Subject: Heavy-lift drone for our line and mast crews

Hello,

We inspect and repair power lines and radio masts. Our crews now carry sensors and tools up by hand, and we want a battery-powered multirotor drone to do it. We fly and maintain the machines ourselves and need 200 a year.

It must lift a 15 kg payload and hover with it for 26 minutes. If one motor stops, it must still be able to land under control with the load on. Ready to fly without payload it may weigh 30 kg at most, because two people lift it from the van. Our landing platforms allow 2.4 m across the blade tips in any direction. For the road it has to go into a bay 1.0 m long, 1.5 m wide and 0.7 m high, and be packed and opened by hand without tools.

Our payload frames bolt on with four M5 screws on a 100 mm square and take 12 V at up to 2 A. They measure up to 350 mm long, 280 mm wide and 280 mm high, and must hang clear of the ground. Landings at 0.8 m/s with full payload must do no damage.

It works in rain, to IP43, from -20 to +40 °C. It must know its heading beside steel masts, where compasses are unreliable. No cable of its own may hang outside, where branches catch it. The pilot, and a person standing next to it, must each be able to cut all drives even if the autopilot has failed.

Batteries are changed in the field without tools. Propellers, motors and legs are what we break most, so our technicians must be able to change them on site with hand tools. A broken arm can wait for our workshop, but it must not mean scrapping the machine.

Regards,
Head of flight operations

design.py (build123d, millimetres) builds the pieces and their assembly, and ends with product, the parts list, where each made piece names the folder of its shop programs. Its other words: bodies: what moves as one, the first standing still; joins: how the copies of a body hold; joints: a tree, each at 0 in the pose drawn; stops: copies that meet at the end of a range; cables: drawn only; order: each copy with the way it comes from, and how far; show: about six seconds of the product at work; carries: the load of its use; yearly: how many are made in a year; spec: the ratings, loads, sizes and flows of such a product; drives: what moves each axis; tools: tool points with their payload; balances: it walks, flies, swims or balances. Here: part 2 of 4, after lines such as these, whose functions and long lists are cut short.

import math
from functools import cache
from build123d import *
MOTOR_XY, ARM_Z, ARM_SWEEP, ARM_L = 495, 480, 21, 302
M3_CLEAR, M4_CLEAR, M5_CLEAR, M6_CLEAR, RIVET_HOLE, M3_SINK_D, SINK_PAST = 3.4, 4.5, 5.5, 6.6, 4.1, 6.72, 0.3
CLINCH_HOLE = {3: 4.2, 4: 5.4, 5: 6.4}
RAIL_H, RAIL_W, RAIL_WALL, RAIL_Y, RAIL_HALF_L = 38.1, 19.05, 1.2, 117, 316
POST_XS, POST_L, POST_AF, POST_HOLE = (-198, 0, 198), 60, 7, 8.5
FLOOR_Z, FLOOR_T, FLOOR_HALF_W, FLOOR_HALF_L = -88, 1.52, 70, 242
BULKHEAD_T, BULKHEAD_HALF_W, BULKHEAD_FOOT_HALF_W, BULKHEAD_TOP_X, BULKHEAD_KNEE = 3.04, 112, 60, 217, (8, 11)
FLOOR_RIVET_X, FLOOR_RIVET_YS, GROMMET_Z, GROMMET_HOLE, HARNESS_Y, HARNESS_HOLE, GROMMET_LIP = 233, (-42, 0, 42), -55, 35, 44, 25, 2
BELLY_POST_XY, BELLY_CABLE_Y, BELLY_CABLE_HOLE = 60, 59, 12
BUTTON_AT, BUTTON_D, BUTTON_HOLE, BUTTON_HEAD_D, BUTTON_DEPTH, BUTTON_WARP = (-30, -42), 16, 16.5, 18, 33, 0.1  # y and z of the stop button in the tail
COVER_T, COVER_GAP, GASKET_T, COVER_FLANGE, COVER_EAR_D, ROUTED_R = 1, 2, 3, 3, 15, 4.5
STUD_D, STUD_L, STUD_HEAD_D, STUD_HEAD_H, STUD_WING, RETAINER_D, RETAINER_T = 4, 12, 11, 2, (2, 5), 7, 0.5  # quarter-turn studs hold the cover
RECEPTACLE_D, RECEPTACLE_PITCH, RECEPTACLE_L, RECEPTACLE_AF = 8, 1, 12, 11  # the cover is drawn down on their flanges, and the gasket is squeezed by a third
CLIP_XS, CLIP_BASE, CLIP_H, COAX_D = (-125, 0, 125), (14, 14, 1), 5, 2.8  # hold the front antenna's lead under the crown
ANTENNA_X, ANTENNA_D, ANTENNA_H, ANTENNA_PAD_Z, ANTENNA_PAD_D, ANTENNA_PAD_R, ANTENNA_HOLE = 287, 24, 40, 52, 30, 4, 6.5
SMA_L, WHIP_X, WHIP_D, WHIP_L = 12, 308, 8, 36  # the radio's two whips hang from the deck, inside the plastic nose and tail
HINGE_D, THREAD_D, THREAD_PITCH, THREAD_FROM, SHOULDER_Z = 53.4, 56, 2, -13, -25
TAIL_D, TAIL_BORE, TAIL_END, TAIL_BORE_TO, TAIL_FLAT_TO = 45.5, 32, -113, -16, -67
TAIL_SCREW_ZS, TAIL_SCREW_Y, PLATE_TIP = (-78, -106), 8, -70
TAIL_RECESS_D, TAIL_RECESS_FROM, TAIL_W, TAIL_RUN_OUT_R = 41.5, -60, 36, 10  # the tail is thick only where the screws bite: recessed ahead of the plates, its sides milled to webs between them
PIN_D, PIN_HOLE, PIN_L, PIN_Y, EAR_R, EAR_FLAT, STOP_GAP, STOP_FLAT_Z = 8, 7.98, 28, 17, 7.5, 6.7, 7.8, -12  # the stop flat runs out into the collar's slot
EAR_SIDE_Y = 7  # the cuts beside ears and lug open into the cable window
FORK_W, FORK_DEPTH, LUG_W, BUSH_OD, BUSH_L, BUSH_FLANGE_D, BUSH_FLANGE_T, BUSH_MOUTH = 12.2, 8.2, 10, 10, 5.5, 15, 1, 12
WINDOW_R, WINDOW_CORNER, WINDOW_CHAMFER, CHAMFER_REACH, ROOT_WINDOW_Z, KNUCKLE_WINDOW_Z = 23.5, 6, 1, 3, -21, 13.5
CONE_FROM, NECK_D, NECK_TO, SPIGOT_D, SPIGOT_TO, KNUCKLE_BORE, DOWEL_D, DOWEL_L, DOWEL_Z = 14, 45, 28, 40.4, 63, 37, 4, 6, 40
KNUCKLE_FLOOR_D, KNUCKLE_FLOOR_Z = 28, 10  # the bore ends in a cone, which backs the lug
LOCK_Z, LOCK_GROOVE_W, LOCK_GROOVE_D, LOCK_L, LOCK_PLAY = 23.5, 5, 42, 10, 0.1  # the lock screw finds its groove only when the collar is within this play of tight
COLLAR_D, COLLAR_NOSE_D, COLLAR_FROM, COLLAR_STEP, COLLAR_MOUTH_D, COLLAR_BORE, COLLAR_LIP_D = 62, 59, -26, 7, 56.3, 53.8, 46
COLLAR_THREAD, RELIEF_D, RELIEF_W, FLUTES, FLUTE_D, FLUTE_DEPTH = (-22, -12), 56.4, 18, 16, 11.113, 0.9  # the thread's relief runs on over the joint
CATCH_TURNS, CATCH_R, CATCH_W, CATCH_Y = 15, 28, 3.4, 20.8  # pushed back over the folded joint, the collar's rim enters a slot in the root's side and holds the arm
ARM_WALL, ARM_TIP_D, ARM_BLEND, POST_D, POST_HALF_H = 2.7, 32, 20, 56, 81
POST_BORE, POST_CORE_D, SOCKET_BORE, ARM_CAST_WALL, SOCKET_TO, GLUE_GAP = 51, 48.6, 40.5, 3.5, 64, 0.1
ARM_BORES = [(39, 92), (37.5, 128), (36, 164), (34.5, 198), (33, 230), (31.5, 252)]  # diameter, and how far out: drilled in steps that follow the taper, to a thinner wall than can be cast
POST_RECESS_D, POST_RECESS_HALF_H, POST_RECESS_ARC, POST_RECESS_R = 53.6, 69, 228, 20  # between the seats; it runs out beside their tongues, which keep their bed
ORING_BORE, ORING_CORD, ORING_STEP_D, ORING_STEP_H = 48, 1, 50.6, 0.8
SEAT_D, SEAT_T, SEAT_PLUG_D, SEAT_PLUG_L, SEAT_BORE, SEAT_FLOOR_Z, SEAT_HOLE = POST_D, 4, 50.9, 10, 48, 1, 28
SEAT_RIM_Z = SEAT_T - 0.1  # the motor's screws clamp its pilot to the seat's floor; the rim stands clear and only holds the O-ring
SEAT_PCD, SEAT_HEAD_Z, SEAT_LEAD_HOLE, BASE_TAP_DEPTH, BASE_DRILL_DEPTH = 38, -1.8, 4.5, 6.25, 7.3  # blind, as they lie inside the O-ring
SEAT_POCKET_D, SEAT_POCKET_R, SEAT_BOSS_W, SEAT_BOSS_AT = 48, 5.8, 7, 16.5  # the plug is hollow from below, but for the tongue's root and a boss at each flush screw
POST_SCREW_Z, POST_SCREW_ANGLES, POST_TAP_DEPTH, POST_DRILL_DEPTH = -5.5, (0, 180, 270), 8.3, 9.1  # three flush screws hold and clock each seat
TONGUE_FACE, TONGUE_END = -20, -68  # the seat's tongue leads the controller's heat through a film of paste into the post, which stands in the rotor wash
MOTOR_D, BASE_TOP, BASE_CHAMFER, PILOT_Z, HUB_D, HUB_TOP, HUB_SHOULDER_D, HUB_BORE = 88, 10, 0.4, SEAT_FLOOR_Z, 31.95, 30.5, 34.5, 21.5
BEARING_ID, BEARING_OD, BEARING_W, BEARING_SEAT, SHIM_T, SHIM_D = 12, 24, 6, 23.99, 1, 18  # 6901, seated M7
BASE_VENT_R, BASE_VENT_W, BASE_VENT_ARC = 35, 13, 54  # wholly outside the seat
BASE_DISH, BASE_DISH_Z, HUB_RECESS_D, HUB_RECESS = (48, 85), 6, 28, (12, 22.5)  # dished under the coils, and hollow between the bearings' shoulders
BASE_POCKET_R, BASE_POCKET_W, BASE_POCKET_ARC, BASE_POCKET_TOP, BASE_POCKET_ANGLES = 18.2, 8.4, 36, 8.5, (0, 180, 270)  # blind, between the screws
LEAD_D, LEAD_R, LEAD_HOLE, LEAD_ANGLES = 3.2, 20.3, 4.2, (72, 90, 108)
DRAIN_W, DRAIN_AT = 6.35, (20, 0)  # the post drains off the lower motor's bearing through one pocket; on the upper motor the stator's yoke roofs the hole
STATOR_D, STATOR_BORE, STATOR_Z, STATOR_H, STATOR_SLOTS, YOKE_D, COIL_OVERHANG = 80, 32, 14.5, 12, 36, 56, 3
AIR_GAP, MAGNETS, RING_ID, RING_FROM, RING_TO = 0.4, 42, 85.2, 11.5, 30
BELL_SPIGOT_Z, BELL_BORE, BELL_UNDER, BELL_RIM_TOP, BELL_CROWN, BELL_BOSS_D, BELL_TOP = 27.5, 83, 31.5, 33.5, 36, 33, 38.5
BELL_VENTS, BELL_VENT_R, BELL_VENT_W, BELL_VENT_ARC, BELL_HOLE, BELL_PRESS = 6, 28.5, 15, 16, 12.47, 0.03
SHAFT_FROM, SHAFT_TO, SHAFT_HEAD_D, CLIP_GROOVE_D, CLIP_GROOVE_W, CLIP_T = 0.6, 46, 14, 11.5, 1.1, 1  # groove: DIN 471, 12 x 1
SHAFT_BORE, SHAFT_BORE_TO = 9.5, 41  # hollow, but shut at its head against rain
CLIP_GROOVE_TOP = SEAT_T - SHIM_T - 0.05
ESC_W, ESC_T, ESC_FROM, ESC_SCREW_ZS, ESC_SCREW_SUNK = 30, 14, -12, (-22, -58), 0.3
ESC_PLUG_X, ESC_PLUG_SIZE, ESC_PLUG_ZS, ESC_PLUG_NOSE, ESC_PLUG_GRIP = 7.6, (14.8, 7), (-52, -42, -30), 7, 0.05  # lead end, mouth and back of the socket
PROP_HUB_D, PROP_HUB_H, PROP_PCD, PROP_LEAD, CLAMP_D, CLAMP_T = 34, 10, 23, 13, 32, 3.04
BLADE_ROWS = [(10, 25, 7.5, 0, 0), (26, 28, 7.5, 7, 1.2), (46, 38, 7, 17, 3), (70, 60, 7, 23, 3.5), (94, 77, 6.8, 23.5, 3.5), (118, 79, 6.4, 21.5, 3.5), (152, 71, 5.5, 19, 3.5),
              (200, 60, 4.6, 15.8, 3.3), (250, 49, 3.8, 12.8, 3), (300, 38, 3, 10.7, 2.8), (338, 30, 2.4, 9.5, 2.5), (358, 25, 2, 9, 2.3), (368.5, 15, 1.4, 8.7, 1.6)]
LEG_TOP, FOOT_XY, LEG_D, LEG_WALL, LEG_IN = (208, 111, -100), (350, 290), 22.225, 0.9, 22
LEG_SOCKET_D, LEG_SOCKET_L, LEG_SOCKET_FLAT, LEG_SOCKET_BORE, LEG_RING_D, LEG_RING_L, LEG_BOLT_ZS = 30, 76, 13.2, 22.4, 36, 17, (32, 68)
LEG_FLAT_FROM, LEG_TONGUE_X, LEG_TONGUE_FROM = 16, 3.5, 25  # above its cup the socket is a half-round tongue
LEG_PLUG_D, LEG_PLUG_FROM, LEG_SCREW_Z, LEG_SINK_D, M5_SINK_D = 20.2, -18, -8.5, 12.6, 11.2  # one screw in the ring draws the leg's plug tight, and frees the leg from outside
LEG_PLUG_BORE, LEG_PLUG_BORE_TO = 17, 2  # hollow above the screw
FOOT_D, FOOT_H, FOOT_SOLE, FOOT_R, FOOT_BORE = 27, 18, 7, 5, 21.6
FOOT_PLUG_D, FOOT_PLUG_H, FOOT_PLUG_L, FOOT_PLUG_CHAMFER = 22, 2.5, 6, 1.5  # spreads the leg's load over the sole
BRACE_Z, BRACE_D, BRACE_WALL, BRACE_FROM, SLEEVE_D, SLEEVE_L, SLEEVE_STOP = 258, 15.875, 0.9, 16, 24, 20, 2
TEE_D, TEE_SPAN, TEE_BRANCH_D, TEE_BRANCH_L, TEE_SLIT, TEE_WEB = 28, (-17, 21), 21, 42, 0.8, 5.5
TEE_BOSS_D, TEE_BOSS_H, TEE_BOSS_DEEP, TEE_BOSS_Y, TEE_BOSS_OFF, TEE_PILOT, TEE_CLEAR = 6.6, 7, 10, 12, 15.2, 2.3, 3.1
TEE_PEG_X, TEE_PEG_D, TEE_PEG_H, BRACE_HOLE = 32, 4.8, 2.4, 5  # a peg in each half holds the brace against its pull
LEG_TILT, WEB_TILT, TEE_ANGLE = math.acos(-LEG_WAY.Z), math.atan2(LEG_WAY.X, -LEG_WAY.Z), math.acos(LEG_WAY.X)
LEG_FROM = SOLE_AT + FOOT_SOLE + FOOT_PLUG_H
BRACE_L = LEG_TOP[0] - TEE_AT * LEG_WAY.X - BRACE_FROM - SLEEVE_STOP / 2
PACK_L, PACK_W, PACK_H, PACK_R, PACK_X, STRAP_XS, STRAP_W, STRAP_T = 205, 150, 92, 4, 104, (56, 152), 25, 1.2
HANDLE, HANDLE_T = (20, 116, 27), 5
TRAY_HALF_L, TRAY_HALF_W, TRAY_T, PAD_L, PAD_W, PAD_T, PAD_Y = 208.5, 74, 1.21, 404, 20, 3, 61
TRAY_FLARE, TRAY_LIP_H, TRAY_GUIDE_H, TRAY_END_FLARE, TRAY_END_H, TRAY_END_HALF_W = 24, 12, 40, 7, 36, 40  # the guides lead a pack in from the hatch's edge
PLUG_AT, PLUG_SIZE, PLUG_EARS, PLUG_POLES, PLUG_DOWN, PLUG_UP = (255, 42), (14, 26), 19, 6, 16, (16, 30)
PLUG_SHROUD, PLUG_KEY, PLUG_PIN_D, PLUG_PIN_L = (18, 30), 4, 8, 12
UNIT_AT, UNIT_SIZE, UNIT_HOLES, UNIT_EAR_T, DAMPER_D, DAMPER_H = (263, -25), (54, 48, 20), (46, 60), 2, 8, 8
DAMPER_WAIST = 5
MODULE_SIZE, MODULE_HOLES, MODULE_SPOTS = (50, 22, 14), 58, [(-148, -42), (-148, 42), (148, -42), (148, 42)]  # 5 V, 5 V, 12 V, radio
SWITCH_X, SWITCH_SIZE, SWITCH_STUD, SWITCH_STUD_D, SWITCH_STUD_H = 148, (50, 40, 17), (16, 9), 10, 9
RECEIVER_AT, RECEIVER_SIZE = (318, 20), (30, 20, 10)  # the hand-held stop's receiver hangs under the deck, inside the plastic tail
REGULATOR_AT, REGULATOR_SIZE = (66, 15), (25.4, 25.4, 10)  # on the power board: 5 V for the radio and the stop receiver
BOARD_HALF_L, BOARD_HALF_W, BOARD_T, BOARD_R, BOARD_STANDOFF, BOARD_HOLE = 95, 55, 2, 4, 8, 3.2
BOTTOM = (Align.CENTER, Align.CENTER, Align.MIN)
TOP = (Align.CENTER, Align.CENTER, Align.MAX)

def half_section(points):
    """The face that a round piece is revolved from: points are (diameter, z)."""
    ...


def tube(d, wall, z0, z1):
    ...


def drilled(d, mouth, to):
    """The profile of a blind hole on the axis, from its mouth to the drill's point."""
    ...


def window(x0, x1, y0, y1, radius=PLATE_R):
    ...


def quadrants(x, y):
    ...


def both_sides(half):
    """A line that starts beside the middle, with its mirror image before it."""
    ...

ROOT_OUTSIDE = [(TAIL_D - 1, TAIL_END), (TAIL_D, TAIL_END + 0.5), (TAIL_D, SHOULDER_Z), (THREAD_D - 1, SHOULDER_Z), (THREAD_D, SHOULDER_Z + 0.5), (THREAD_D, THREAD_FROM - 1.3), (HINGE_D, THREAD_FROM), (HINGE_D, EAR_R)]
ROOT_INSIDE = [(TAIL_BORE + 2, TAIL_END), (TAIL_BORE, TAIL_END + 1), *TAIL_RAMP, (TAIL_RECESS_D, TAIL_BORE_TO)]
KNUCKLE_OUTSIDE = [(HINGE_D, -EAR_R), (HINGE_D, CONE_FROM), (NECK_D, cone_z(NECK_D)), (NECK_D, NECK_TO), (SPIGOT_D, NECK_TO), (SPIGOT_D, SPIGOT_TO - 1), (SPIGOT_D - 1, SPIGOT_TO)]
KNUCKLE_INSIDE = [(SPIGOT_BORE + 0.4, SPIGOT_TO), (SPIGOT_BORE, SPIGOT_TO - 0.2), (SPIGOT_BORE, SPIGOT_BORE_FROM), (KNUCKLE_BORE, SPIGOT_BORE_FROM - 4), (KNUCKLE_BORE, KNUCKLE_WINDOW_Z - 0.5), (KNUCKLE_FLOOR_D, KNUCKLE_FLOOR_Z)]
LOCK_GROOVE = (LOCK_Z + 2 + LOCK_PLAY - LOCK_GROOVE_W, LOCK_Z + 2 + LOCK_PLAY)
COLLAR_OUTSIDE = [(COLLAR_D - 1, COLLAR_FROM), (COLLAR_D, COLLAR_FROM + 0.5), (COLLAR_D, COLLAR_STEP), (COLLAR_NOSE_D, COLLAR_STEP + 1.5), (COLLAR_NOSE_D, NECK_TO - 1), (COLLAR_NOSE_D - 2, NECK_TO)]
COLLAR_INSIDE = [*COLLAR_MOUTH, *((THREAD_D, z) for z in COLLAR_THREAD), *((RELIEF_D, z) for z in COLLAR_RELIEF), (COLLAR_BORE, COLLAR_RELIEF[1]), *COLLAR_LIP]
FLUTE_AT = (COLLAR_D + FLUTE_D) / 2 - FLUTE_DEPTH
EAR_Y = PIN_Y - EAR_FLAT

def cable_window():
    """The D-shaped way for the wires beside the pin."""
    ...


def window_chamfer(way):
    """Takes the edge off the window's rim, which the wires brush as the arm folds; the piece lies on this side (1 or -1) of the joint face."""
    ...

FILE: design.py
@cache
def ear_outline(side, heel):
    """An ear (side 1) or lug (-1) as seen along the pin: round about it, running out to its heel at the joint face."""
    lean = math.acos(EAR_R / heel) if heel > EAR_R else 0
    start, end = (PIN_Y + EAR_R * math.cos(lean), side * EAR_R * math.sin(lean)), (EAR_Y, side * math.sqrt(EAR_R ** 2 - EAR_FLAT ** 2))
    with BuildSketch() as outline:
        with BuildLine():
            ThreePointArc(start, (PIN_Y, side * EAR_R), end)
            Polyline(end, (EAR_Y, -side), (PIN_Y + heel, -side), *([(PIN_Y + heel, 0)] if lean else []), start)
        make_face()
    return outline.face()


def make_hinge_root():
    way, ear, rim = cable_window(), ear_outline(1, STOP_GAP), window_chamfer(-1)
    with BuildPart() as root:
        revolve(half_section([*ROOT_OUTSIDE, (0, EAR_R), (0, TAIL_BORE_TO), *ROOT_INSIDE[::-1]]), Axis.Z)
        with BuildSketch(Plane.YZ):  # joint face and ears
            Rectangle(THREAD_D, THREAD_D, align=(Align.CENTER, Align.MIN))
            add(ear, mode=Mode.SUBTRACT)
            with Locations((PIN_Y + STOP_GAP, STOP_FLAT_Z)):  # the folded arm stops on this flat
                Rectangle(THREAD_D, THREAD_D, align=Align.MIN)
        extrude(amount=THREAD_D, both=True, mode=Mode.SUBTRACT)
        with Locations((0, 0, -FORK_DEPTH)):
            Box(FORK_W, THREAD_D, THREAD_D, align=(Align.CENTER, Align.MIN, Align.MIN), mode=Mode.SUBTRACT)
        extrude(way, -ROOT_WINDOW_Z, dir=(0, 0, -1), mode=Mode.SUBTRACT)
        add(rim, mode=Mode.SUBTRACT)
        for side in (1, -1):
            extrude(Plane.YZ.offset(side * PIN_L / 2) * window(EAR_SIDE_Y, THREAD_D, -FORK_DEPTH, THREAD_D, WINDOW_CORNER), THREAD_D, dir=(side, 0, 0), mode=Mode.SUBTRACT)
            with Locations((side * (RAIL_H + TAIL_D) / 2, 0, TAIL_FLAT_TO)):  # flats for the frame plates
                Box(TAIL_D, TAIL_D, -TAIL_END, align=TOP, mode=Mode.SUBTRACT)
        with BuildSketch(Plane.YZ):  # sides of the tail
            with Locations(*[(side * (TAIL_W + TAIL_D) / 2, TAIL_FLAT_TO) for side in (1, -1)]):
                RectangleRounded(TAIL_D, -TAIL_END, TAIL_RUN_OUT_R, align=(Align.CENTER, Align.MAX))
        extrude(amount=TAIL_D, both=True, mode=Mode.SUBTRACT)
        with BuildSketch(Plane((0, CATCH_Y, PIN_Y), z_dir=(0, 1, 0))):  # slot for the rim of the folded arm's collar
            Circle(CATCH_R + CATCH_W)
            Circle(CATCH_R, mode=Mode.SUBTRACT)
        extrude(amount=THREAD_D, mode=Mode.SUBTRACT)
        with BuildSketch(Plane.YZ):
            with Locations((PIN_Y, 0)):
                Circle(PIN_HOLE / 2)
            with Locations(*[(y, z) for z in TAIL_SCREW_ZS for y in (-TAIL_SCREW_Y, TAIL_SCREW_Y)]):
                Circle(2)  # M4
        extrude(amount=THREAD_D, both=True, mode=Mode.SUBTRACT)
    return root.part


def make_hinge_knuckle():
    way, lug, rim = cable_window(), ear_outline(-1, EAR_R), window_chamfer(1)
    with BuildPart() as knuckle:
        revolve(half_section([(0, -EAR_R), *KNUCKLE_OUTSIDE, *KNUCKLE_INSIDE, (0, KNUCKLE_FLOOR_Z)]), Axis.Z)
        revolve(tube(HINGE_D, (HINGE_D - LOCK_GROOVE_D) / 2, *LOCK_GROOVE), Axis.Z, mode=Mode.SUBTRACT)  # for the lock screw's tip
        with BuildSketch(Plane.YZ):  # joint face and lug
            Rectangle(THREAD_D, THREAD_D, align=(Align.CENTER, Align.MAX))
            add(lug, mode=Mode.SUBTRACT)
            with Locations((PIN_Y + EAR_R, STOP_GAP)):
                Rectangle(THREAD_D, THREAD_D, align=(Align.MIN, Align.MAX))
        extrude(amount=THREAD_D, both=True, mode=Mode.SUBTRACT)
        with Locations(*[(side * (LUG_W + THREAD_D) / 2, EAR_SIDE_Y, STOP_GAP) for side in (1, -1)]):  # room for the ears
            Box(THREAD_D, THREAD_D, THREAD_D, align=(Align.CENTER, Align.MIN, Align.MAX), mode=Mode.SUBTRACT)
        extrude(way, KNUCKLE_WINDOW_Z, dir=(0, 0, 1), mode=Mode.SUBTRACT)
        add(rim, mode=Mode.SUBTRACT)
        with Locations(*[Location((side * LUG_W / 2, PIN_Y, 0), (0, side * 90, 0)) for side in (1, -1)]):  # H7, chamfered for the bend of each bush's flange
            CounterSinkHole(BUSH_OD / 2, BUSH_MOUTH / 2, LUG_W / 2, 90)
        with Locations((0, 0, DOWEL_Z)):  # parallel to the pin; right and left arms take their dowels from opposite sides
            Cylinder(DOWEL_D / 2, HINGE_D, rotation=(0, 90, 0), mode=Mode.SUBTRACT)
    return knuckle.part


def make_lock_collar():
    with BuildPart() as collar:
        revolve(half_section([*COLLAR_OUTSIDE, *COLLAR_INSIDE[::-1]]), Axis.Z)
        with BuildSketch(Plane.XY.offset(COLLAR_FROM)):
            with PolarLocations(FLUTE_AT, FLUTES):
                Circle(FLUTE_D / 2)
        extrude(amount=NECK_TO - COLLAR_FROM, mode=Mode.SUBTRACT)
        with BuildSketch(Plane.YZ):
            with Locations((0, LOCK_Z)):
                Circle(2)  # M4, for the lock screw
        extrude(amount=COLLAR_D, mode=Mode.SUBTRACT)
    return collar.part


def arm_d(x):
    return NECK_D + (ARM_TIP_D - NECK_D) * (x - NECK_TO) / (ARM_L - NECK_TO)


@cache
def arm_body(wall=0.0, post_d=POST_D, past=0.0):
    """The tapered arm along x, blended into its post along y. With a wall it is the room inside; it runs so far past the three ends."""
    start = NECK_TO - past
    cone = Solid.make_cone(arm_d(start) / 2 - wall, ARM_TIP_D / 2 - wall, ARM_L - start, Plane((start, 0, 0), x_dir=(0, 0, -1), z_dir=(1, 0, 0)))
    post = Solid.make_cylinder(post_d / 2, 2 * (POST_HALF_H + past), POST.offset(-POST_HALF_H - past))
    body = cone.fuse(post)
    return body.fillet(ARM_BLEND + wall, body.edges().filter_by(GeomType.BSPLINE))


@cache
def arm_core(past=1.0):
    """The room that is cast in the arm: narrower wherever it is bored or drilled."""
    end = ARM_BORES[-1][1]
    stock = half_section([*((arm_d(x) - 2 * ARM_CAST_WALL, x) for x in (0, end - 4)), (arm_d(end), end), (NECK_D, 0)]).rotate(Axis.Y, 90)
    return arm_body(ARM_WALL, POST_CORE_D, past).cut(Solid.revolve(stock, 360, Axis.X))


POST = Plane((ARM_L, 0, 0), x_dir=(0.6, 0, -0.8), z_dir=(0, 1, 0))
POST_ENDS = [Plane((ARM_L, side * POST_HALF_H, 0), x_dir=(0, 0, -side), z_dir=(0, side, 0)) for side in (1, -1)]  # upper, lower, as the motors lie on them
POST_SCREWS = [Rot(0, 0, angle) * Location((POST_D / 2, 0, POST_SCREW_Z), (0, 90, 0)) for angle in POST_SCREW_ANGLES]
POST_INSIDE = [(POST_BORE + 1, POST_HALF_H), (POST_BORE, POST_HALF_H - 0.5), (POST_BORE, 0.5 - POST_HALF_H), (POST_BORE + 1, -POST_HALF_H)]
SOCKET_INSIDE = [(SOCKET_BORE + 1, NECK_TO), (SOCKET_BORE, NECK_TO + 0.5), (SOCKET_BORE, SOCKET_TO)]
ARM_INSIDE = [*SOCKET_INSIDE, *((d, x) for (_, start), (d, end) in zip([SOCKET_INSIDE[-1], *ARM_BORES], ARM_BORES) for x in (start, end))]
POST_RECESS_AT = POST_RECESS_D / 2 - POST_RECESS_R


@cache
def post_recess():
    """Its middle points along x, toward the arm."""
    with BuildSketch() as recess:
        with PolarLocations(POST_RECESS_AT, 2, -POST_RECESS_ARC / 2, 2 * POST_RECESS_ARC):
            Circle(POST_RECESS_R)
        add(Face.revolve(Edge.make_line((0, 0), (POST_RECESS_D / 2, 0)).rotate(Axis.Z, -POST_RECESS_ARC / 2), POST_RECESS_ARC, Axis.Z))
    return recess.face()


def make_arm():
    outside, core, recess = arm_body(), arm_core(), post_recess()
    with BuildPart() as arm:
        add(outside)
        add(core, mode=Mode.SUBTRACT)
        revolve(half_section([(0, NECK_TO), *ARM_INSIDE, (0, ARM_INSIDE[-1][1])]).rotate(Axis.Y, 90), Axis.X, mode=Mode.SUBTRACT)
        revolve(POST * half_section([(0, POST_HALF_H), *POST_INSIDE, (0, -POST_HALF_H)]), Axis(POST.origin, POST.z_dir), mode=Mode.SUBTRACT)
        extrude(Plane(POST.origin, x_dir=(-1, 0, 0), z_dir=POST.z_dir) * recess, POST_RECESS_HALF_H, both=True, mode=Mode.SUBTRACT)
        with Locations(*[end.location * place * Pos(0, 0, SINK_PAST) for end in POST_ENDS for place in POST_SCREWS]):
            CounterSinkHole(M3_CLEAR / 2, M3_SINK_D / 2 + SINK_PAST, POST_D - POST_BORE, 90)
        with Locations(Location((DOWEL_Z, -NECK_D / 2, 0), (90, 0, 0))):  # the dowel sets the post upright
            Cylinder(DOWEL_D / 2, DOWEL_L, align=TOP, mode=Mode.SUBTRACT)
    return arm.part


# ---------------------------------------------------------------- motor

SEAT_OUTSIDE = [(SEAT_PLUG_D - 2, TONGUE_END), (SEAT_PLUG_D, TONGUE_END + 1), (SEAT_PLUG_D, 0), (SEAT_D, 0), (SEAT_D, SEAT_RIM_Z)]
SEAT_INSIDE = [(SEAT_HOLE, -SEAT_PLUG_L - 1), (SEAT_HOLE, SEAT_FLOOR_Z), (SEAT_BORE, SEAT_FLOOR_Z), (SEAT_BORE, SEAT_T - ORING_STEP_H), (ORING_STEP_D, SEAT_T - ORING_STEP_H), (ORING_STEP_D, SEAT_RIM_Z)]
PILOT_D = SEAT_BORE - 0.08
BASE_UNDERSIDE = [(PILOT_D - 0.8, PILOT_Z), (PILOT_D, PILOT_Z + 0.4), (PILOT_D, SEAT_T), (MOTOR_D - 2, SEAT_T), (MOTOR_D, SEAT_T + 1), (MOTOR_D, BASE_TOP - BASE_CHAMFER)]
BASE_HUB = [(HUB_D - 1, HUB_TOP), (HUB_D, HUB_TOP - 0.5), (HUB_D, STATOR_Z), (HUB_SHOULDER_D, STATOR_Z), (HUB_SHOULDER_D, BASE_TOP), (MOTOR_D - 2 * BASE_CHAMFER, BASE_TOP), BASE_UNDERSIDE[-1]]
LOWER_SEAT = [(BEARING_OD + 1, PILOT_Z), (BEARING_SEAT, PILOT_Z + 0.5), (BEARING_SEAT, SEAT_T + BEARING_W), (HUB_BORE, SEAT_T + BEARING_W)]
UPPER_SEAT = [(BEARING_OD + 0.8, HUB_TOP), (BEARING_SEAT, HUB_TOP - 0.4), (BEARING_SEAT, HUB_TOP - BEARING_W), (HUB_BORE, HUB_TOP - BEARING_W)]
BELL_SPIGOT_D = RING_ID - 0.05
BELL_CAP = [(BELL_BOSS_D - 0.8, BELL_TOP), (BELL_BOSS_D, BELL_TOP - 0.4), (BELL_BOSS_D, BELL_CROWN), (MOTOR_D - 2, BELL_RIM_TOP), (MOTOR_D, BELL_RIM_TOP - 1), (MOTOR_D, RING_TO)]
BELL_SPIGOT = [(BELL_SPIGOT_D - 0.8, BELL_SPIGOT_Z), (BELL_SPIGOT_D, BELL_SPIGOT_Z + 0.4), (BELL_SPIGOT_D, RING_TO), (MOTOR_D, RING_TO)]
SHAFT_SEAT_D = BELL_HOLE + BELL_PRESS
SHAFT_OUTSIDE = [(BEARING_ID - 0.8, SHAFT_FROM), (BEARING_ID, SHAFT_FROM + 0.4), (BEARING_ID, BELL_UNDER), (SHAFT_SEAT_D, BELL_UNDER + 1), (SHAFT_SEAT_D, BELL_TOP), (SHAFT_HEAD_D, BELL_TOP),
                 (SHAFT_HEAD_D, SHAFT_TO - 1), (SHAFT_HEAD_D - 2, SHAFT_TO)]


def circle_of(d, count=4, start=45):
    return [(d / 2 * math.cos(a), d / 2 * math.sin(a)) for k in range(count) for a in [math.radians(start + 360 * k / count)]]


SEAT_SCREWS, PROP_SCREWS = circle_of(SEAT_PCD), circle_of(PROP_PCD)
LEAD_HOLES = [circle_of(2 * LEAD_R, 1, a)[0] for a in LEAD_ANGLES]
ESC_SCREWS = [Location((0, ESC_SCREW_SUNK - SEAT_PLUG_D / 2, z), (90, 0, 0)) for z in ESC_SCREW_ZS]


@cache
def vent(radius, width, arc):
    with BuildSketch() as slot:
        with BuildLine():
            line = CenterArc((0, 0), radius, -arc / 2, arc)
        SlotArc(line, width)
    return slot.face()


@cache
def seat_pocket():
    with BuildSketch() as pocket:
        Circle(SEAT_POCKET_D / 2)
        with Locations((0, TONGUE_FACE)):
            Rectangle(SEAT_D, SEAT_D, align=(Align.CENTER, Align.MAX), mode=Mode.SUBTRACT)
        with Locations(*[Rot(0, 0, angle) * Pos(SEAT_BOSS_AT, 0) for angle in POST_SCREW_ANGLES]):
            Rectangle(SEAT_D, SEAT_BOSS_W, align=(Align.MIN, Align.CENTER), mode=Mode.SUBTRACT)
        offset(amount=-SEAT_POCKET_R)
        offset(amount=SEAT_POCKET_R)  # rounds every inside corner
    return pocket.face()


def make_motor_seat():
    pocket = seat_pocket()
    with BuildPart() as seat:
        revolve(half_section([(SEAT_HOLE, TONGUE_END), *SEAT_OUTSIDE, *SEAT_INSIDE[::-1]]), Axis.Z)
        with Locations((0, TONGUE_FACE, -SEAT_PLUG_L)):  # leaves the tongue
            Box(SEAT_D, SEAT_D, -TONGUE_END, align=(Align.CENTER, Align.MIN, Align.MAX), mode=Mode.SUBTRACT)
        extrude(Pos(0, 0, SEAT_HEAD_Z) * pocket, SEAT_PLUG_L + SEAT_HEAD_Z, dir=(0, 0, -1), mode=Mode.SUBTRACT)
        with Locations(*[(x, y, SEAT_T) for x, y in SEAT_SCREWS]):
            Cylinder(M4_CLEAR / 2, SEAT_PLUG_L + SEAT_T, align=TOP, mode=Mode.SUBTRACT)
        with Locations(*[(x, y, SEAT_T) for x, y in LEAD_HOLES]):
            Cylinder(SEAT_LEAD_HOLE / 2, SEAT_PLUG_L + SEAT_T, align=TOP, mode=Mode.SUBTRACT)
        with Locations(*[place * Pos(0, 0, (SEAT_PLUG_D - POST_D) / 2) for place in POST_SCREWS]):
            CounterBoreHole(2.5 / 2, 3 / 2, POST_TAP_DEPTH, POST_DRILL_DEPTH)  # M3
        with Locations(*[place * Pos(0, 0, ESC_SCREW_SUNK) for place in ESC_SCREWS]):
            CounterSinkHole(M3_CLEAR / 2, M3_SINK_D / 2 + ESC_SCREW_SUNK, SEAT_PLUG_L, 90)
    return seat.part


def make_motor_base():
    slot, pocket = vent(BASE_VENT_R, BASE_VENT_W, BASE_VENT_ARC), vent(BASE_POCKET_R, BASE_POCKET_W, BASE_POCKET_ARC)
    with BuildPart() as base:
        revolve(half_section([*BASE_UNDERSIDE, *BASE_HUB[-2::-1], *UPPER_SEAT, *LOWER_SEAT[::-1]]), Axis.Z)
        revolve(tube(HUB_RECESS_D, HUB_RECESS_D - HUB_BORE, *HUB_RECESS), Axis.Z, mode=Mode.SUBTRACT)
        revolve(tube(BASE_DISH[1], (BASE_DISH[1] - BASE_DISH[0]) / 2, BASE_DISH_Z, BASE_TOP), Axis.Z, mode=Mode.SUBTRACT)
        for angle in BASE_POCKET_ANGLES:
            extrude(pocket.rotate(Axis.Z, angle), BASE_POCKET_TOP, dir=(0, 0, 1), mode=Mode.SUBTRACT)
        Box(BASE_POCKET_R, DRAIN_W, SEAT_T, align=(Align.MIN, Align.CENTER, Align.MIN), mode=Mode.SUBTRACT)  # gutter, level with the bearing's face
        with BuildSketch():
            with PolarLocations(0, 4):
                add(slot)
            with Locations(*LEAD_HOLES, DRAIN_AT):
                Circle(LEAD_HOLE / 2)
        extrude(amount=BASE_TOP, dir=(0, 0, 1), mode=Mode.SUBTRACT)
        with Locations(*[Location((x, y, PILOT_Z), (180, 0, 0)) for x, y in SEAT_SCREWS]):
            CounterBoreHole(3.3 / 2, 4 / 2, BASE_TAP_DEPTH, BASE_DRILL_DEPTH)  # M4
    return base.part


def make_motor_bell():
    slot = vent(BELL_VENT_R, BELL_VENT_W, BELL_VENT_ARC)
    with BuildPart() as bell:
        revolve(half_section([*BELL_CAP, *BELL_SPIGOT[-2::-1], (BELL_BORE, BELL_SPIGOT_Z), (BELL_BORE, BELL_UNDER), (BELL_HOLE, BELL_UNDER), (BELL_HOLE, BELL_TOP - 0.3), (BELL_HOLE + 0.6, BELL_TOP)]), Axis.Z)
        with BuildSketch():
            with PolarLocations(0, BELL_VENTS):
                add(slot)
            with Locations(*PROP_SCREWS):
                Circle(2)  # M4
        extrude(amount=BELL_TOP, dir=(0, 0, 1), mode=Mode.SUBTRACT)
    return bell.part


def make_motor_shaft():
    with BuildPart() as shaft:
        revolve(half_section([*drilled(SHAFT_BORE, SHAFT_FROM, SHAFT_BORE_TO)[::-1], *SHAFT_OUTSIDE, (0, SHAFT_TO)]), Axis.Z)
        revolve(tube(SHAFT_HEAD_D, (SHAFT_HEAD_D - CLIP_GROOVE_D) / 2, CLIP_GROOVE_TOP - CLIP_GROOVE_W, CLIP_GROOVE_TOP), Axis.Z, mode=Mode.SUBTRACT)
    return shaft.part


def make_clamp_disc():
    with BuildPart() as disc:
        with BuildSketch():
            Circle(CLAMP_D / 2)
            with Locations(*PROP_SCREWS):
                Circle(M4_CLEAR / 2 - 0.1, mode=Mode.SUBTRACT)
        extrude(amount=CLAMP_T)
    return disc.part


# ---------------------------------------------------------------- legs

LEG_SOCKET_OUTSIDE = [(LEG_RING_D - 3, -LEG_RING_L), (LEG_RING_D, 1.5 - LEG_RING_L), (LEG_RING_D, 0), (LEG_SOCKET_D, 0), (LEG_SOCKET_D, LEG_SOCKET_L - 1), (LEG_SOCKET_D - 2, LEG_SOCKET_L)]
LEG_SOCKET_INSIDE = [(LEG_SOCKET_BORE + 1.6, -LEG_RING_L), (LEG_SOCKET_BORE, 0.8 - LEG_RING_L), (LEG_SOCKET_BORE, LEG_IN)]
SLEEVE_BORE = round(BRACE_D + GLUE_GAP, 1)
SLEEVE_OUTSIDE = [(SLEEVE_D - 5, -SLEEVE_L / 2), (SLEEVE_D, 4 - SLEEVE_L / 2), (SLEEVE_D, SLEEVE_L / 2 - 4), (SLEEVE_D - 5, SLEEVE_L / 2)]
SLEEVE_SEAT = [(SLEEVE_BORE + 0.8, SLEEVE_L / 2), (SLEEVE_BORE, SLEEVE_L / 2 - 0.4), (SLEEVE_BORE, SLEEVE_STOP / 2), (SLEEVE_BORE - 3, SLEEVE_STOP / 2)]
TEE_LEG = Plane((0, 0, 0), x_dir=(0, 0, 1), z_dir=(math.cos(TEE_ANGLE), math.sin(TEE_ANGLE), 0))
TEE_SCREWS = [((off + y * math.cos(TEE_ANGLE)) / math.sin(TEE_ANGLE), y) for off, y in ((TEE_BOSS_OFF, -TEE_BOSS_Y), (TEE_BOSS_OFF, TEE_BOSS_Y), (-TEE_BOSS_OFF, TEE_BOSS_Y / 2))]

def make_leg_socket():
    with BuildPart() as socket:
        revolve(half_section([*LEG_SOCKET_OUTSIDE, (0, LEG_SOCKET_L), (0, LEG_IN), *LEG_SOCKET_INSIDE[::-1]]), Axis.Z)
        with Locations((LEG_SOCKET_FLAT + LEG_SOCKET_D / 2, 0, LEG_FLAT_FROM), (LEG_TONGUE_X - LEG_SOCKET_D / 2, 0, LEG_TONGUE_FROM)):
            Box(LEG_SOCKET_D, LEG_SOCKET_D, LEG_SOCKET_L, align=BOTTOM, mode=Mode.SUBTRACT)
        with Locations(*[(0, 0, z) for z in LEG_BOLT_ZS]):
            Cylinder(3, LEG_RING_D, rotation=(0, 90, 0), mode=Mode.SUBTRACT)  # M6
        with Locations(Location((-LEG_RING_D / 2, 0, LEG_SCREW_Z), (0, -90, 0))):
            CounterSinkHole(M5_CLEAR / 2, LEG_SINK_D / 2, LEG_RING_D / 2, 90)
    return socket.part


def make_leg():
    with BuildPart() as leg:
        revolve(tube(LEG_D, LEG_WALL, LEG_FROM, LEG_IN), Axis.Z)
        with Locations(Location((0, 0, LEG_SCREW_Z), (0, -90, 0))):
            Cylinder(M5_CLEAR / 2, LEG_D, align=BOTTOM, mode=Mode.SUBTRACT)
    return leg.part


LEG_PLUG_OUTSIDE = [(LEG_PLUG_D - 2, LEG_PLUG_FROM), (LEG_PLUG_D, LEG_PLUG_FROM + 1), (LEG_PLUG_D, LEG_IN)]
FOOT_PLUG_OUTSIDE = [(FOOT_PLUG_D - 2 * FOOT_PLUG_CHAMFER, 0), (FOOT_PLUG_D, FOOT_PLUG_CHAMFER), (FOOT_PLUG_D, FOOT_PLUG_H), (LEG_PLUG_D, FOOT_PLUG_H),
                     (LEG_PLUG_D, FOOT_PLUG_H + FOOT_PLUG_L - 1), (LEG_PLUG_D - 2, FOOT_PLUG_H + FOOT_PLUG_L)]


def make_leg_plug():
    with BuildPart() as plug:
        revolve(half_section([(0, LEG_PLUG_FROM), *LEG_PLUG_OUTSIDE, *drilled(LEG_PLUG_BORE, LEG_IN, LEG_PLUG_BORE_TO)]), Axis.Z)
        with Locations((0, 0, LEG_SCREW_Z)):
            Cylinder(2.5, LEG_RING_D, rotation=(0, 90, 0), mode=Mode.SUBTRACT)  # M5
    return plug.part


def make_foot_plug():
    with BuildPart() as plug:
        revolve(half_section([(0, 0), *FOOT_PLUG_OUTSIDE, (0, FOOT_PLUG_H + FOOT_PLUG_L)]), Axis.Z)
    return plug.part


def make_foot():
    with BuildPart() as foot:
        Cylinder(FOOT_D / 2, FOOT_H, align=BOTTOM)
        fillet(foot.edges().sort_by(Axis.Z)[0], FOOT_R)
        with Locations((0, 0, FOOT_SOLE)):
            Cylinder(FOOT_BORE / 2, FOOT_H, align=BOTTOM, mode=Mode.SUBTRACT)
    return foot.part


BRACE_HOLE_Z = BRACE_L + BRACE_FROM - TEE_PEG_X


def make_brace_tube():
    with BuildPart() as brace:
        revolve(tube(BRACE_D, BRACE_WALL, 0, BRACE_L), Axis.Z)
        with Locations((0, 0, BRACE_HOLE_Z)):
            Cylinder(BRACE_HOLE / 2, 2 * BRACE_D, rotation=(0, 90, 0), mode=Mode.SUBTRACT)
    return brace.part


def make_brace_sleeve():
    with BuildPart() as sleeve:
        revolve(half_section([*SLEEVE_OUTSIDE, *SLEEVE_SEAT, *((d, -z) for d, z in SLEEVE_SEAT[::-1])]), Axis.Z)
    return sleeve.part


@cache
def tee_body():
    """The tee without its bores: the leg passes at a slant, the brace leaves along x."""
    with BuildPart() as body:
        with BuildSketch(TEE_LEG.offset(TEE_SPAN[0])):
            Circle(TEE_D / 2)
        extrude(amount=TEE_SPAN[1] - TEE_SPAN[0])
        with BuildSketch(Plane.YZ):
            Circle(TEE_BRANCH_D / 2)
        extrude(amount=TEE_BRANCH_L)
        with BuildSketch():
            Polygon(*[(x, y + math.copysign(TEE_BOSS_D / 2 - 1, y)) for x, y in TEE_SCREWS[:2]], (TEE_BRANCH_L - 3, TEE_BRANCH_D / 2 - 1), (TEE_BRANCH_L - 3, 1 - TEE_BRANCH_D / 2), align=None)
        extrude(amount=TEE_WEB / 2, both=True)
        for high in (TEE_BOSS_H, -TEE_BOSS_DEEP):
            with BuildSketch():
                with Locations(*TEE_SCREWS):
                    Circle(TEE_BOSS_D / 2)
            extrude(amount=high, taper=1)
    return body.part


def tee_bores(hole):
    """The leg's bore, the brace's bore less its two pegs, and the screw holes."""
    pegs = [Solid.make_cone(TEE_PEG_D / 2 - 0.1, TEE_PEG_D / 2, TEE_PEG_H + 0.5, Plane((TEE_PEG_X, 0, side * (BRACE_D / 2 - TEE_PEG_H)), z_dir=(0, 0, side))) for side in (1, -1)]
    return [Solid.make_cylinder(LEG_D / 2, TEE_SPAN[1] - TEE_SPAN[0], TEE_LEG.offset(TEE_SPAN[0])), Solid.make_cylinder(BRACE_D / 2, TEE_BRANCH_L, Plane.YZ).cut(*pegs),
            *(Solid.make_cone(hole / 2 + 0.1, hole / 2, high, Plane((x, y, 0), z_dir=(0, 0, side))) for x, y in TEE_SCREWS for side, high in ((1, TEE_BOSS_H), (-1, TEE_BOSS_DEEP)))]


def tee_half(side, hole):
    """One half of the clamp that grips leg and brace: the screws draw the gap between the two shut."""
    body, bores = tee_body(), tee_bores(hole)
    with BuildPart() as half:
        add(body)
        add(bores, mode=Mode.SUBTRACT)
        split(bisect_by=Plane((0, 0, side * TEE_SLIT / 2), z_dir=(0, 0, side)))
    return half.part


def make_tee_cap():
    return tee_half(1, TEE_CLEAR)


def make_tee_saddle():
    return tee_half(-1, TEE_PILOT)


# ---------------------------------------------------------------- bought parts

def blade_section(hand, radius, chord, thick, angle, rise):
    """A cambered aerofoil across x, its leading edge toward +y (hand 1) or -y, its trailing edge lower."""
    def point(f, side):
        half = thick * (1.48 * math.sqrt(f) - 0.63 * f - 1.76 * f ** 2 + 1.42 * f ** 3 - 0.51 * f ** 4) + 0.25 * f
        along, up = f * chord, side * half + 0.1 * chord * f * (1 - f) * min(angle / 15, 1)
        c, s = math.cos(math.radians(angle)), math.sin(math.radians(angle))
        return Vector(radius, hand * (min(PROP_LEAD, 0.55 * chord) - along * c - up * s), rise - along * s + up * c)
    shares = (0.02, 0.08, 0.2, 0.4, 0.7, 1)
    points = [*(point(f, 1) for f in shares[::-1]), point(0, 0), *(point(f, -1) for f in shares)]
    steps = [side * math.sqrt(f) for side, row in ((-1, shares[::-1]), (0, (0,)), (1, shares)) for f in row]
    return Wire([Edge.make_spline(points, parameters=steps), Edge.make_line(points[-1], points[0])])


def propeller(hand):
    """It blows downward when it turns anticlockwise (hand 1) or clockwise (-1), seen from above."""
    blade = Solid.make_loft([blade_section(hand, *row) for row in BLADE_ROWS])
    with BuildPart() as prop:
        Cylinder(PROP_HUB_D / 2, PROP_HUB_H, rotation=(0, 0, 90))
        with PolarLocations(0, 2):
            add(blade)
        Hole(SHAFT_HEAD_D / 2 + 0.04)
        with Locations(*PROP_SCREWS):
            Hole(M4_CLEAR / 2 - 0.1)
    return prop.part


def make_propeller_cw():
    return propeller(-1)


def make_propeller_ccw():
    return propeller(1)


def make_motor_stator():
    with BuildPart() as stator:
        with BuildSketch(Plane.XY.offset(STATOR_Z)):
            Circle(YOKE_D / 2)
            with PolarLocations((YOKE_D + STATOR_D) / 4, STATOR_SLOTS):
                Rectangle((STATOR_D - YOKE_D) / 2 + 2, 2.8)  # teeth
            with PolarLocations(STATOR_D / 2, STATOR_SLOTS):
                Rectangle(2, 5.6)  # pole shoes
            Circle(STATOR_D / 2, mode=Mode.INTERSECT)
            Circle(STATOR_BORE / 2, mode=Mode.SUBTRACT)
        extrude(amount=STATOR_H)
        with Locations((0, 0, STATOR_Z + STATOR_H / 2)), PolarLocations((YOKE_D + STATOR_D) / 4 - 0.4, STATOR_SLOTS):
            Box((STATOR_D - YOKE_D) / 2 - 2.4, 4.6, STATOR_H + 2 * COIL_OVERHANG)  # coils
    return stator.part


def make_magnet_ring():
    with BuildPart() as ring:
        with BuildSketch(Plane.XY.offset(STATOR_Z)):
            with PolarLocations(STATOR_D / 2 + AIR_GAP, MAGNETS):
                Rectangle(RING_ID / 2 - STATOR_D / 2, 4.8, align=(Align.MIN, Align.CENTER))
        extrude(amount=STATOR_H)
        revolve(tube(MOTOR_D, (MOTOR_D - RING_ID) / 2, RING_FROM, RING_TO), Axis.Z)
    return ring.part


def make_bearing_inner_ring():
    with BuildPart() as ring:
        revolve(tube(15.8, (15.8 - BEARING_ID) / 2, 0, BEARING_W), Axis.Z)
    return ring.part


def make_bearing_outer_ring():
    with BuildPart() as ring:
        revolve(tube(BEARING_OD, 1.6, 0, BEARING_W), Axis.Z)
        revolve(tube(BEARING_OD - 1, 3.5, 0.3, BEARING_W - 0.3), Axis.Z)  # balls and seals
    return ring.part


def make_shim():
    with BuildPart() as shim:
        revolve(tube(SHIM_D, (SHIM_D - BEARING_ID) / 2 - 0.03, 0, SHIM_T), Axis.Z)
    return shim.part


def make_circlip():
    inner = CLIP_GROOVE_D / 2
    with BuildPart() as clip:
        with BuildSketch():
            with Locations((0, 0.36)):
                Circle(inner + 1.44)
            with Locations((-3.35, -0.6 * inner), (3.35, -0.6 * inner)):
                Rectangle(3.4, inner, align=(Align.CENTER, Align.MAX))
            Circle(inner + 3.3, mode=Mode.INTERSECT)
            Circle(inner, mode=Mode.SUBTRACT)
            Rectangle(3.3, 2 * inner, align=(Align.CENTER, Align.MAX), mode=Mode.SUBTRACT)
            with Locations((-3.35, -6.5), (3.35, -6.5)):
                Circle(0.85, mode=Mode.SUBTRACT)
        extrude(amount=CLIP_T)
    return clip.part


def make_lead_sleeve():
    with BuildPart() as sleeve:
        revolve(tube(LEAD_HOLE - GLUE_GAP, (LEAD_HOLE - GLUE_GAP - LEAD_D) / 2, -SEAT_PLUG_L - 1, BASE_TOP + 1), Axis.Z)
    return sleeve.part


def keyed(width, length, key):
    """The outline of a plug that fits one way round only: the two corners at its +y end are cut off."""
    return Face(Wire.make_polygon(both_sides([(width / 2, -length / 2), (width / 2, length / 2 - key), (width / 2 - key, length / 2)])))


ESC_FACE = TONGUE_FACE + ESC_T
ESC_PLUG = Plane((ESC_PLUG_X, ESC_FACE + ESC_PLUG_SIZE[1] / 2, ESC_PLUG_ZS[1]), x_dir=(0, 1, 0), z_dir=(0, 0, 1))
ESC_NOSE = (ESC_PLUG_SIZE[1] - 2, ESC_PLUG_SIZE[0] - 2, 1.5)


def make_speed_controller():
    with BuildPart() as controller:
        with BuildSketch(Plane.XY.offset(TONGUE_END)):
            with Locations((0, TONGUE_FACE + ESC_T / 2)):
                RectangleRounded(ESC_W, ESC_T, 2)
        extrude(amount=ESC_FROM - TONGUE_END)
        with BuildSketch(ESC_PLUG):  # socket for supply and throttle
            Rectangle(*ESC_PLUG_SIZE[::-1])
        extrude(amount=ESC_PLUG_ZS[2] - ESC_PLUG_ZS[1])
        extrude(ESC_PLUG * keyed(*ESC_NOSE), ESC_PLUG_NOSE + 0.5, dir=(0, 0, 1), mode=Mode.SUBTRACT)
        with Locations(*[(0, TONGUE_FACE, z) for z in ESC_SCREW_ZS]):
            Cylinder(1.5, 12, rotation=(90, 0, 0), mode=Mode.SUBTRACT)
    return controller.part


def make_controller_plug():
    with BuildPart() as plug:
        Box(ESC_PLUG_SIZE[1] - 0.4, ESC_PLUG_SIZE[0], ESC_PLUG_ZS[1] - ESC_PLUG_ZS[0], align=TOP)
        extrude(keyed(ESC_NOSE[0] + ESC_PLUG_GRIP, *ESC_NOSE[1:]), ESC_PLUG_NOSE, dir=(0, 0, 1))
    return plug.part


def make_arm_dowel():
    with BuildPart() as dowel:
        Cylinder(DOWEL_D / 2, DOWEL_L, align=BOTTOM)
        chamfer(dowel.edges().filter_by(GeomType.CIRCLE), 0.5)
    return dowel.part


def make_hinge_pin():
    with BuildPart() as pin:
        revolve(half_section([(0, 0), (PIN_D - 0.9, 0), (PIN_D, 1.6), (PIN_D, PIN_L - 0.4), (PIN_D - 0.8, PIN_L), (0, PIN_L)]), Axis.Z)
    return pin.part


def make_hinge_bush():
    end, bore = BUSH_FLANGE_T - BUSH_L, PIN_D + 0.04
    with BuildPart() as bush:
        revolve(half_section([(bore, end), (BUSH_OD - 0.9, end), (BUSH_OD, end + 0.8), (BUSH_OD, 0), (BUSH_FLANGE_D, 0), (BUSH_FLANGE_D, BUSH_FLANGE_T), (bore, BUSH_FLANGE_T)]), Axis.Z)
    return bush.part


def make_lock_screw():
    with BuildPart() as screw:
        revolve(half_section([(0, -LOCK_L), (3.2, -LOCK_L), (4, 0.4 - LOCK_L), (4, 0), (15.2, 0), (16, 0.4), (16, 3.1), (15.2, 3.5), (0, 3.5)]), Axis.Z)
        with PolarLocations(8, 24):
            Box(0.7, 0.7, 8, rotation=(0, 0, 45), mode=Mode.SUBTRACT)  # knurl
    return screw.part


def socket_screw(d, length, head, key, depth):
    """A screw with a hexagon socket: head lists (diameter, z) from the shank up."""
    with BuildPart() as screw:
        revolve(half_section([(0, -length), (0.78 * d, -length), (d, 0.12 * d - length), *head, (0, head[-1][1])]), Axis.Z)
        with BuildSketch(Plane.XY.offset(head[-1][1])):
            RegularPolygon(key / 2, 6, major_radius=False)
        extrude(amount=-depth, mode=Mode.SUBTRACT)
    return screw.part


def button_screw(d, length):
    across, high = 1.9 * d, 0.55 * d
    return socket_screw(d, length, [(d, 0), (across, 0), (across, 0.15 * high), (0.9 * across, 0.4 * high), (0.7 * across, 0.75 * high), (0.45 * across, high)], {3: 2, 4: 2.5}[d], 0.35 * d)


def cap_screw(d, length):
    across, key = {4: (7, 3), 6: (10, 5)}[d]
    return socket_screw(d, length, [(d, 0), (across, 0), (across, 0.9 * d), (0.9 * across, d)], key, 0.55 * d)


def sunk_screw(d, length):
    return socket_screw(d, length, [(d, -0.62 * d), (2.24 * d, 0)], {3: 2, 5: 3}[d], 0.37 * d)


def make_tee_screw():
    with BuildPart() as screw:
        revolve(half_section([(0, -16), (0.6, -16), (2.9, -13.7), (2.9, 0), (5.5, 0), (5.5, 1.4), (3.6, 2.4), (0, 2.4)]), Axis.Z)
        with Locations((0, 0, 2.4)), PolarLocations(0, 2, angular_range=180):
            Box(2.8, 0.6, 2.4, mode=Mode.SUBTRACT)
    return screw.part


def hexagon(flats, high, bore):
    with BuildPart() as nut:
        with BuildSketch():
            RegularPolygon(flats / 2, 6, major_radius=False)
        extrude(amount=high)
        Hole(bore / 2)
    return nut.part


def make_antenna_nut():
    return hexagon(10, 3, 6)


def make_socket_nut():
    return hexagon(19, 3, 16)


def make_spacer_post():
    with BuildPart() as post:
        with BuildSketch():
            RegularPolygon(POST_AF / 2, 6, major_radius=False)
        extrude(amount=POST_L)
        with Locations((0, 0, 0), (0, 0, POST_L - 10)):
            Cylinder(2, 10, align=BOTTOM, mode=Mode.SUBTRACT)
    return post.part


def clinch_nut(d):
    across, high = {3: (6.3, 1.5), 4: (7.9, 2), 5: (8.7, 2)}[d]
    with BuildPart() as nut:
        revolve(half_section([(d, -0.9), (CLINCH_HOLE[d], -0.9), (CLINCH_HOLE[d], 0), (across, 0), (across, high), (d, high)]), Axis.Z)
    return nut.part


def make_board_standoff():
    with BuildPart() as standoff:
        revolve(tube(CLINCH_HOLE[3], (CLINCH_HOLE[3] - 3) / 2, 0, BOARD_STANDOFF), Axis.Z)
    return standoff.part


def blind_rivet(grip):
    with BuildPart() as rivet:
        revolve(half_section([(0, 1.7), (4, 1.5), (8.4, 0.6), (8.4, 0), (4, 0), (4, -grip), (5.6, -grip), (5.6, -grip - 1.5), (4, -grip - 4), (0, -grip - 4)]), Axis.Z)
    return rivet.part


def grommet(hole, bore, across, lip, sheet):
    section = half_section([(bore, lip), (across, lip), (across, 0), (hole, 0), (hole, -sheet), (across, -sheet), (across, -sheet - lip), (bore, -sheet - lip)])
    for side, radius in ((-1, 0.4 * lip), (0, 0.2 * lip)):  # the lips' rims, then the bore's
        section = section.fillet_2d(radius, section.vertices().group_by(Axis.X)[side])
    with BuildPart() as ring:
        revolve(section, Axis.Z)
    return ring.part


def make_bulkhead_grommet():
    return grommet(GROMMET_HOLE, 28, 42, 2.2, BULKHEAD_T)


def make_harness_grommet():
    return grommet(HARNESS_HOLE, 19, 30, GROMMET_LIP, BULKHEAD_T)


def make_cable_tie():
    with BuildPart() as tie:
        revolve(tube(20.2, 1.2, -4.9, -1.3), Axis.Z)
        with Locations((11.2, 0, -3.1)):
            Box(4.6, 6.4, 6.2)  # ratchet head
    return tie.part


def make_cover_stud():
    """Its cam, and the receptacle's spring that grips it, are not drawn"""
    with BuildPart() as stud:
        revolve(half_section([(0, -STUD_L), (STUD_D - 1.6, -STUD_L), (STUD_D, 1 - STUD_L), (STUD_D, 0), (STUD_HEAD_D, 0), (STUD_HEAD_D, STUD_HEAD_H - 0.8), (STUD_HEAD_D - 2, STUD_HEAD_H), (0, STUD_HEAD_H)]), Axis.Z)
        with BuildSketch(Plane.XZ):  # wing
            with Locations((0, 1)):
                Rectangle(STUD_HEAD_D - 0.4, STUD_HEAD_H - 1 + STUD_WING[1], align=(Align.CENTER, Align.MIN))
            fillet(vertices().group_by(Axis.Y)[-1], 3)
        extrude(amount=STUD_WING[0] / 2, both=True)
    return stud.part


def make_stud_receptacle():
    with BuildPart() as receptacle:
        with BuildSketch():
            RegularPolygon(RECEPTACLE_AF / 2, 6, major_radius=False)
        extrude(amount=COVER_GAP)
        Cylinder(RECEPTACLE_D / 2, RECEPTACLE_L, align=TOP)
        with Locations((0, 0, COVER_GAP)):
            CounterBoreHole(STUD_D / 2, RETAINER_D / 2 + 0.3, 2 * RETAINER_T, STUD_L)
    return receptacle.part


def make_lead_clip():
    with BuildPart() as clip:
        Box(*CLIP_BASE, align=TOP)
        Box(CLIP_BASE[0] / 2, CLIP_H, CLIP_H, align=TOP)
        with Locations((0, 0, -CLIP_H / 2)):
            Cylinder(COAX_D / 2 + 0.1, CLIP_BASE[0], rotation=(0, 90, 0), mode=Mode.SUBTRACT)
    return clip.part


def make_seat_ring():
    with BuildPart() as ring:
        Torus((ORING_BORE + ORING_CORD) / 2, ORING_CORD / 2)
    return ring.part


def make_floor_grommet():
    return grommet(BELLY_CABLE_HOLE, 8, 16, 1.2, FLOOR_T)


def stub_antenna(d, high):
    with BuildPart() as antenna:
        Cylinder(d / 2, high, align=BOTTOM)
        fillet(antenna.edges().sort_by(Axis.Z)[-1], 2.5)
        Cylinder(3, SMA_L, align=TOP)  # SMA bulkhead jack: about 7 of its thread stay free for the plug's nut, MIL-STD-348
    return antenna.part


def make_antenna():
    return stub_antenna(ANTENNA_D, ANTENNA_H)


def make_radio_whip():
    return stub_antenna(WHIP_D, WHIP_L)


def washer(bore, across, thick):
    with BuildPart() as seal:
        revolve(tube(across, (across - bore) / 2, 0, thick), Axis.Z)
    return seal.part


def make_battery():
    with BuildPart() as pack:
        Box(PACK_L, PACK_W, PACK_H, align=BOTTOM)
        fillet(pack.edges().filter_by(Axis.X), PACK_R)
        with BuildSketch(Plane.YZ):  # lifting handle
            with Locations((0, PACK_H)):
                RectangleRounded(HANDLE[1], 2 * HANDLE[2], 3 * HANDLE_T)
                RectangleRounded(HANDLE[1] - 2 * HANDLE_T, 2 * (HANDLE[2] - HANDLE_T), 2 * HANDLE_T, mode=Mode.SUBTRACT)
        extrude(amount=HANDLE[0] / 2, both=True)
    return pack.part


def make_battery_strap():
    under, rim = -TRAY_T - PAD_T, TRAY_HALF_W + TRAY_LIP_H * math.tan(math.radians(TRAY_FLARE))
    inside = Face(Wire.make_polygon(both_sides([(TRAY_HALF_W, under), (rim, under + TRAY_LIP_H), (PACK_W / 2, PACK_H - 2 * PACK_R), (PACK_W / 2, PACK_H)])))
    inside = inside.fillet_2d(PACK_R, inside.vertices().group_by(Axis.Y)[-1])
    inside = inside.fillet_2d(2 * TRAY_T, inside.vertices().group_by(Axis.Y)[0])
    with BuildPart() as strap:
        with BuildSketch(Plane.YZ):
            add(inside)
            offset(amount=STRAP_T, kind=Kind.INTERSECTION)
            add(inside, mode=Mode.SUBTRACT)
        extrude(amount=STRAP_W / 2, both=True)
    return strap.part


def make_battery_socket():
    """The craft's half: its pins are dead when it is unplugged, and stand sunk in a keyed shroud."""
    with BuildPart() as socket:
        with BuildSketch():
            RectangleRounded(*PLUG_SIZE, 3)
        extrude(amount=-PLUG_DOWN)
        with BuildSketch():
            RectangleRounded(PLUG_SIZE[0], 2 * PLUG_EARS + 8, 3)
            with Locations((0, -PLUG_EARS), (0, PLUG_EARS)):
                Circle(M3_CLEAR / 2, mode=Mode.SUBTRACT)
        extrude(amount=UNIT_EAR_T)
        with BuildSketch():
            RectangleRounded(*PLUG_SHROUD, 3)
        extrude(amount=PLUG_UP[0])
        extrude(Pos(0, 0, UNIT_EAR_T) * keyed(PLUG_SIZE[0] + 0.4, PLUG_SIZE[1] + 0.4, PLUG_KEY), PLUG_UP[0], dir=(0, 0, 1), mode=Mode.SUBTRACT)
        with Locations(*[(0, y, UNIT_EAR_T) for y in (-PLUG_POLES, PLUG_POLES)]):
            Cylinder(PLUG_PIN_D / 2, PLUG_PIN_L, align=BOTTOM)
    return socket.part


def make_battery_plug():
    """The pack's half: its live contacts lie sunk in two bores."""
    with BuildPart() as plug:
        with BuildSketch(Plane.XY.offset(PLUG_UP[0])):
            RectangleRounded(*PLUG_SHROUD, 3)
        extrude(amount=PLUG_UP[1] - PLUG_UP[0])
        extrude(Pos(0, 0, PLUG_UP[0]) * keyed(*PLUG_SIZE, PLUG_KEY), PLUG_UP[0] - UNIT_EAR_T - 0.5, dir=(0, 0, -1))
        with Locations(*[(0, y, UNIT_EAR_T) for y in (-PLUG_POLES, PLUG_POLES)]):
            Cylinder(PLUG_PIN_D / 2, PLUG_PIN_L + 1, align=BOTTOM, mode=Mode.SUBTRACT)
    return plug.part


def cased_unit(size, plate, holes):
    """An electronic unit in its case, on a base plate with screw holes."""
    with BuildPart() as unit:
        with BuildSketch():
            RectangleRounded(*plate, 3)
            with Locations(*holes):
                Circle(M3_CLEAR / 2, mode=Mode.SUBTRACT)
        extrude(amount=UNIT_EAR_T)
        Box(*size, align=BOTTOM)
        chamfer(unit.faces().sort_by(Axis.Z)[-1].edges(), 1.5)
    return unit.part


def make_avionics_unit():
    return cased_unit(UNIT_SIZE, (UNIT_HOLES[0] + 10, UNIT_HOLES[1] + 8), quadrants(UNIT_HOLES[0] / 2, UNIT_HOLES[1] / 2))


def floor_unit(size):
    return cased_unit(size, (MODULE_HOLES + 8, size[1] + 2), [(s * MODULE_HOLES / 2, 0) for s in (-1, 1)])


def make_floor_module():
    return floor_unit(MODULE_SIZE)


def make_stop_receiver():
    with BuildPart() as receiver:
        Box(*RECEIVER_SIZE, align=TOP)
        chamfer(receiver.faces().sort_by(Axis.Z)[0].edges(), 1.5)
    return receiver.part


def make_radio_regulator():
    with BuildPart() as regulator:
        Box(*REGULATOR_SIZE, align=BOTTOM)
        chamfer(regulator.faces().sort_by(Axis.Z)[-1].edges(), 0.5)
    return regulator.part


def make_battery_switch():
    case = floor_unit(SWITCH_SIZE)
    with BuildPart() as switch:
        add(case)
        with Locations(*[(s * SWITCH_STUD[0], SWITCH_STUD[1], SWITCH_SIZE[2]) for s in (-1, 1)]):  # terminals under their boots
            Cylinder(SWITCH_STUD_D / 2, SWITCH_STUD_H, align=BOTTOM)
    return switch.part


def make_damper():
    with BuildPart() as damper:
        revolve(half_section([(0, -5), (3, -5), (3, 0), (DAMPER_D, 0), (DAMPER_D, 1), (DAMPER_WAIST, 2.5), (DAMPER_D, 4), (DAMPER_D, DAMPER_H),
                              (3, DAMPER_H), (3, DAMPER_H - 5), (0, DAMPER_H - 5)]), Axis.Z)
    return damper.part


def make_payload_socket():
    with BuildPart() as socket:
        revolve(half_section([(0, -15), (16, -15), (16, 0), (20, 0), (20, 3.6), (19.2, 4), (12, 4), (12, -5), (8.4, -5), (8.4, 3.5), (0, 3.5)]), Axis.Z)
    return socket.part


def make_stop_button():
    with BuildPart() as button:
        revolve(half_section([(0, -26), (BUTTON_D - 2, -26), (BUTTON_D - 2, -15), (BUTTON_D, -15), (BUTTON_D, 0), (BUTTON_HEAD_D, 0), (BUTTON_HEAD_D, 1.2), (BUTTON_HEAD_D - 1.6, 2), (12, 2), (12, 2.3), (0, 2.3)]), Axis.Z)
        with Locations(*[(x, 0, -BUTTON_DEPTH) for x in (-4, 0, 4)]):
            Box(0.5, 2.8, 7, align=BOTTOM)  # solder tabs
    return button.part


def make_button_nut():
    return hexagon(18, 3, BUTTON_D)


# ---------------------------------------------------------------- places

UP, DOWN = Vector(0, 0, 1), Vector(0, 0, -1)
CRAFT = Pos(0, 0, ARM_Z)
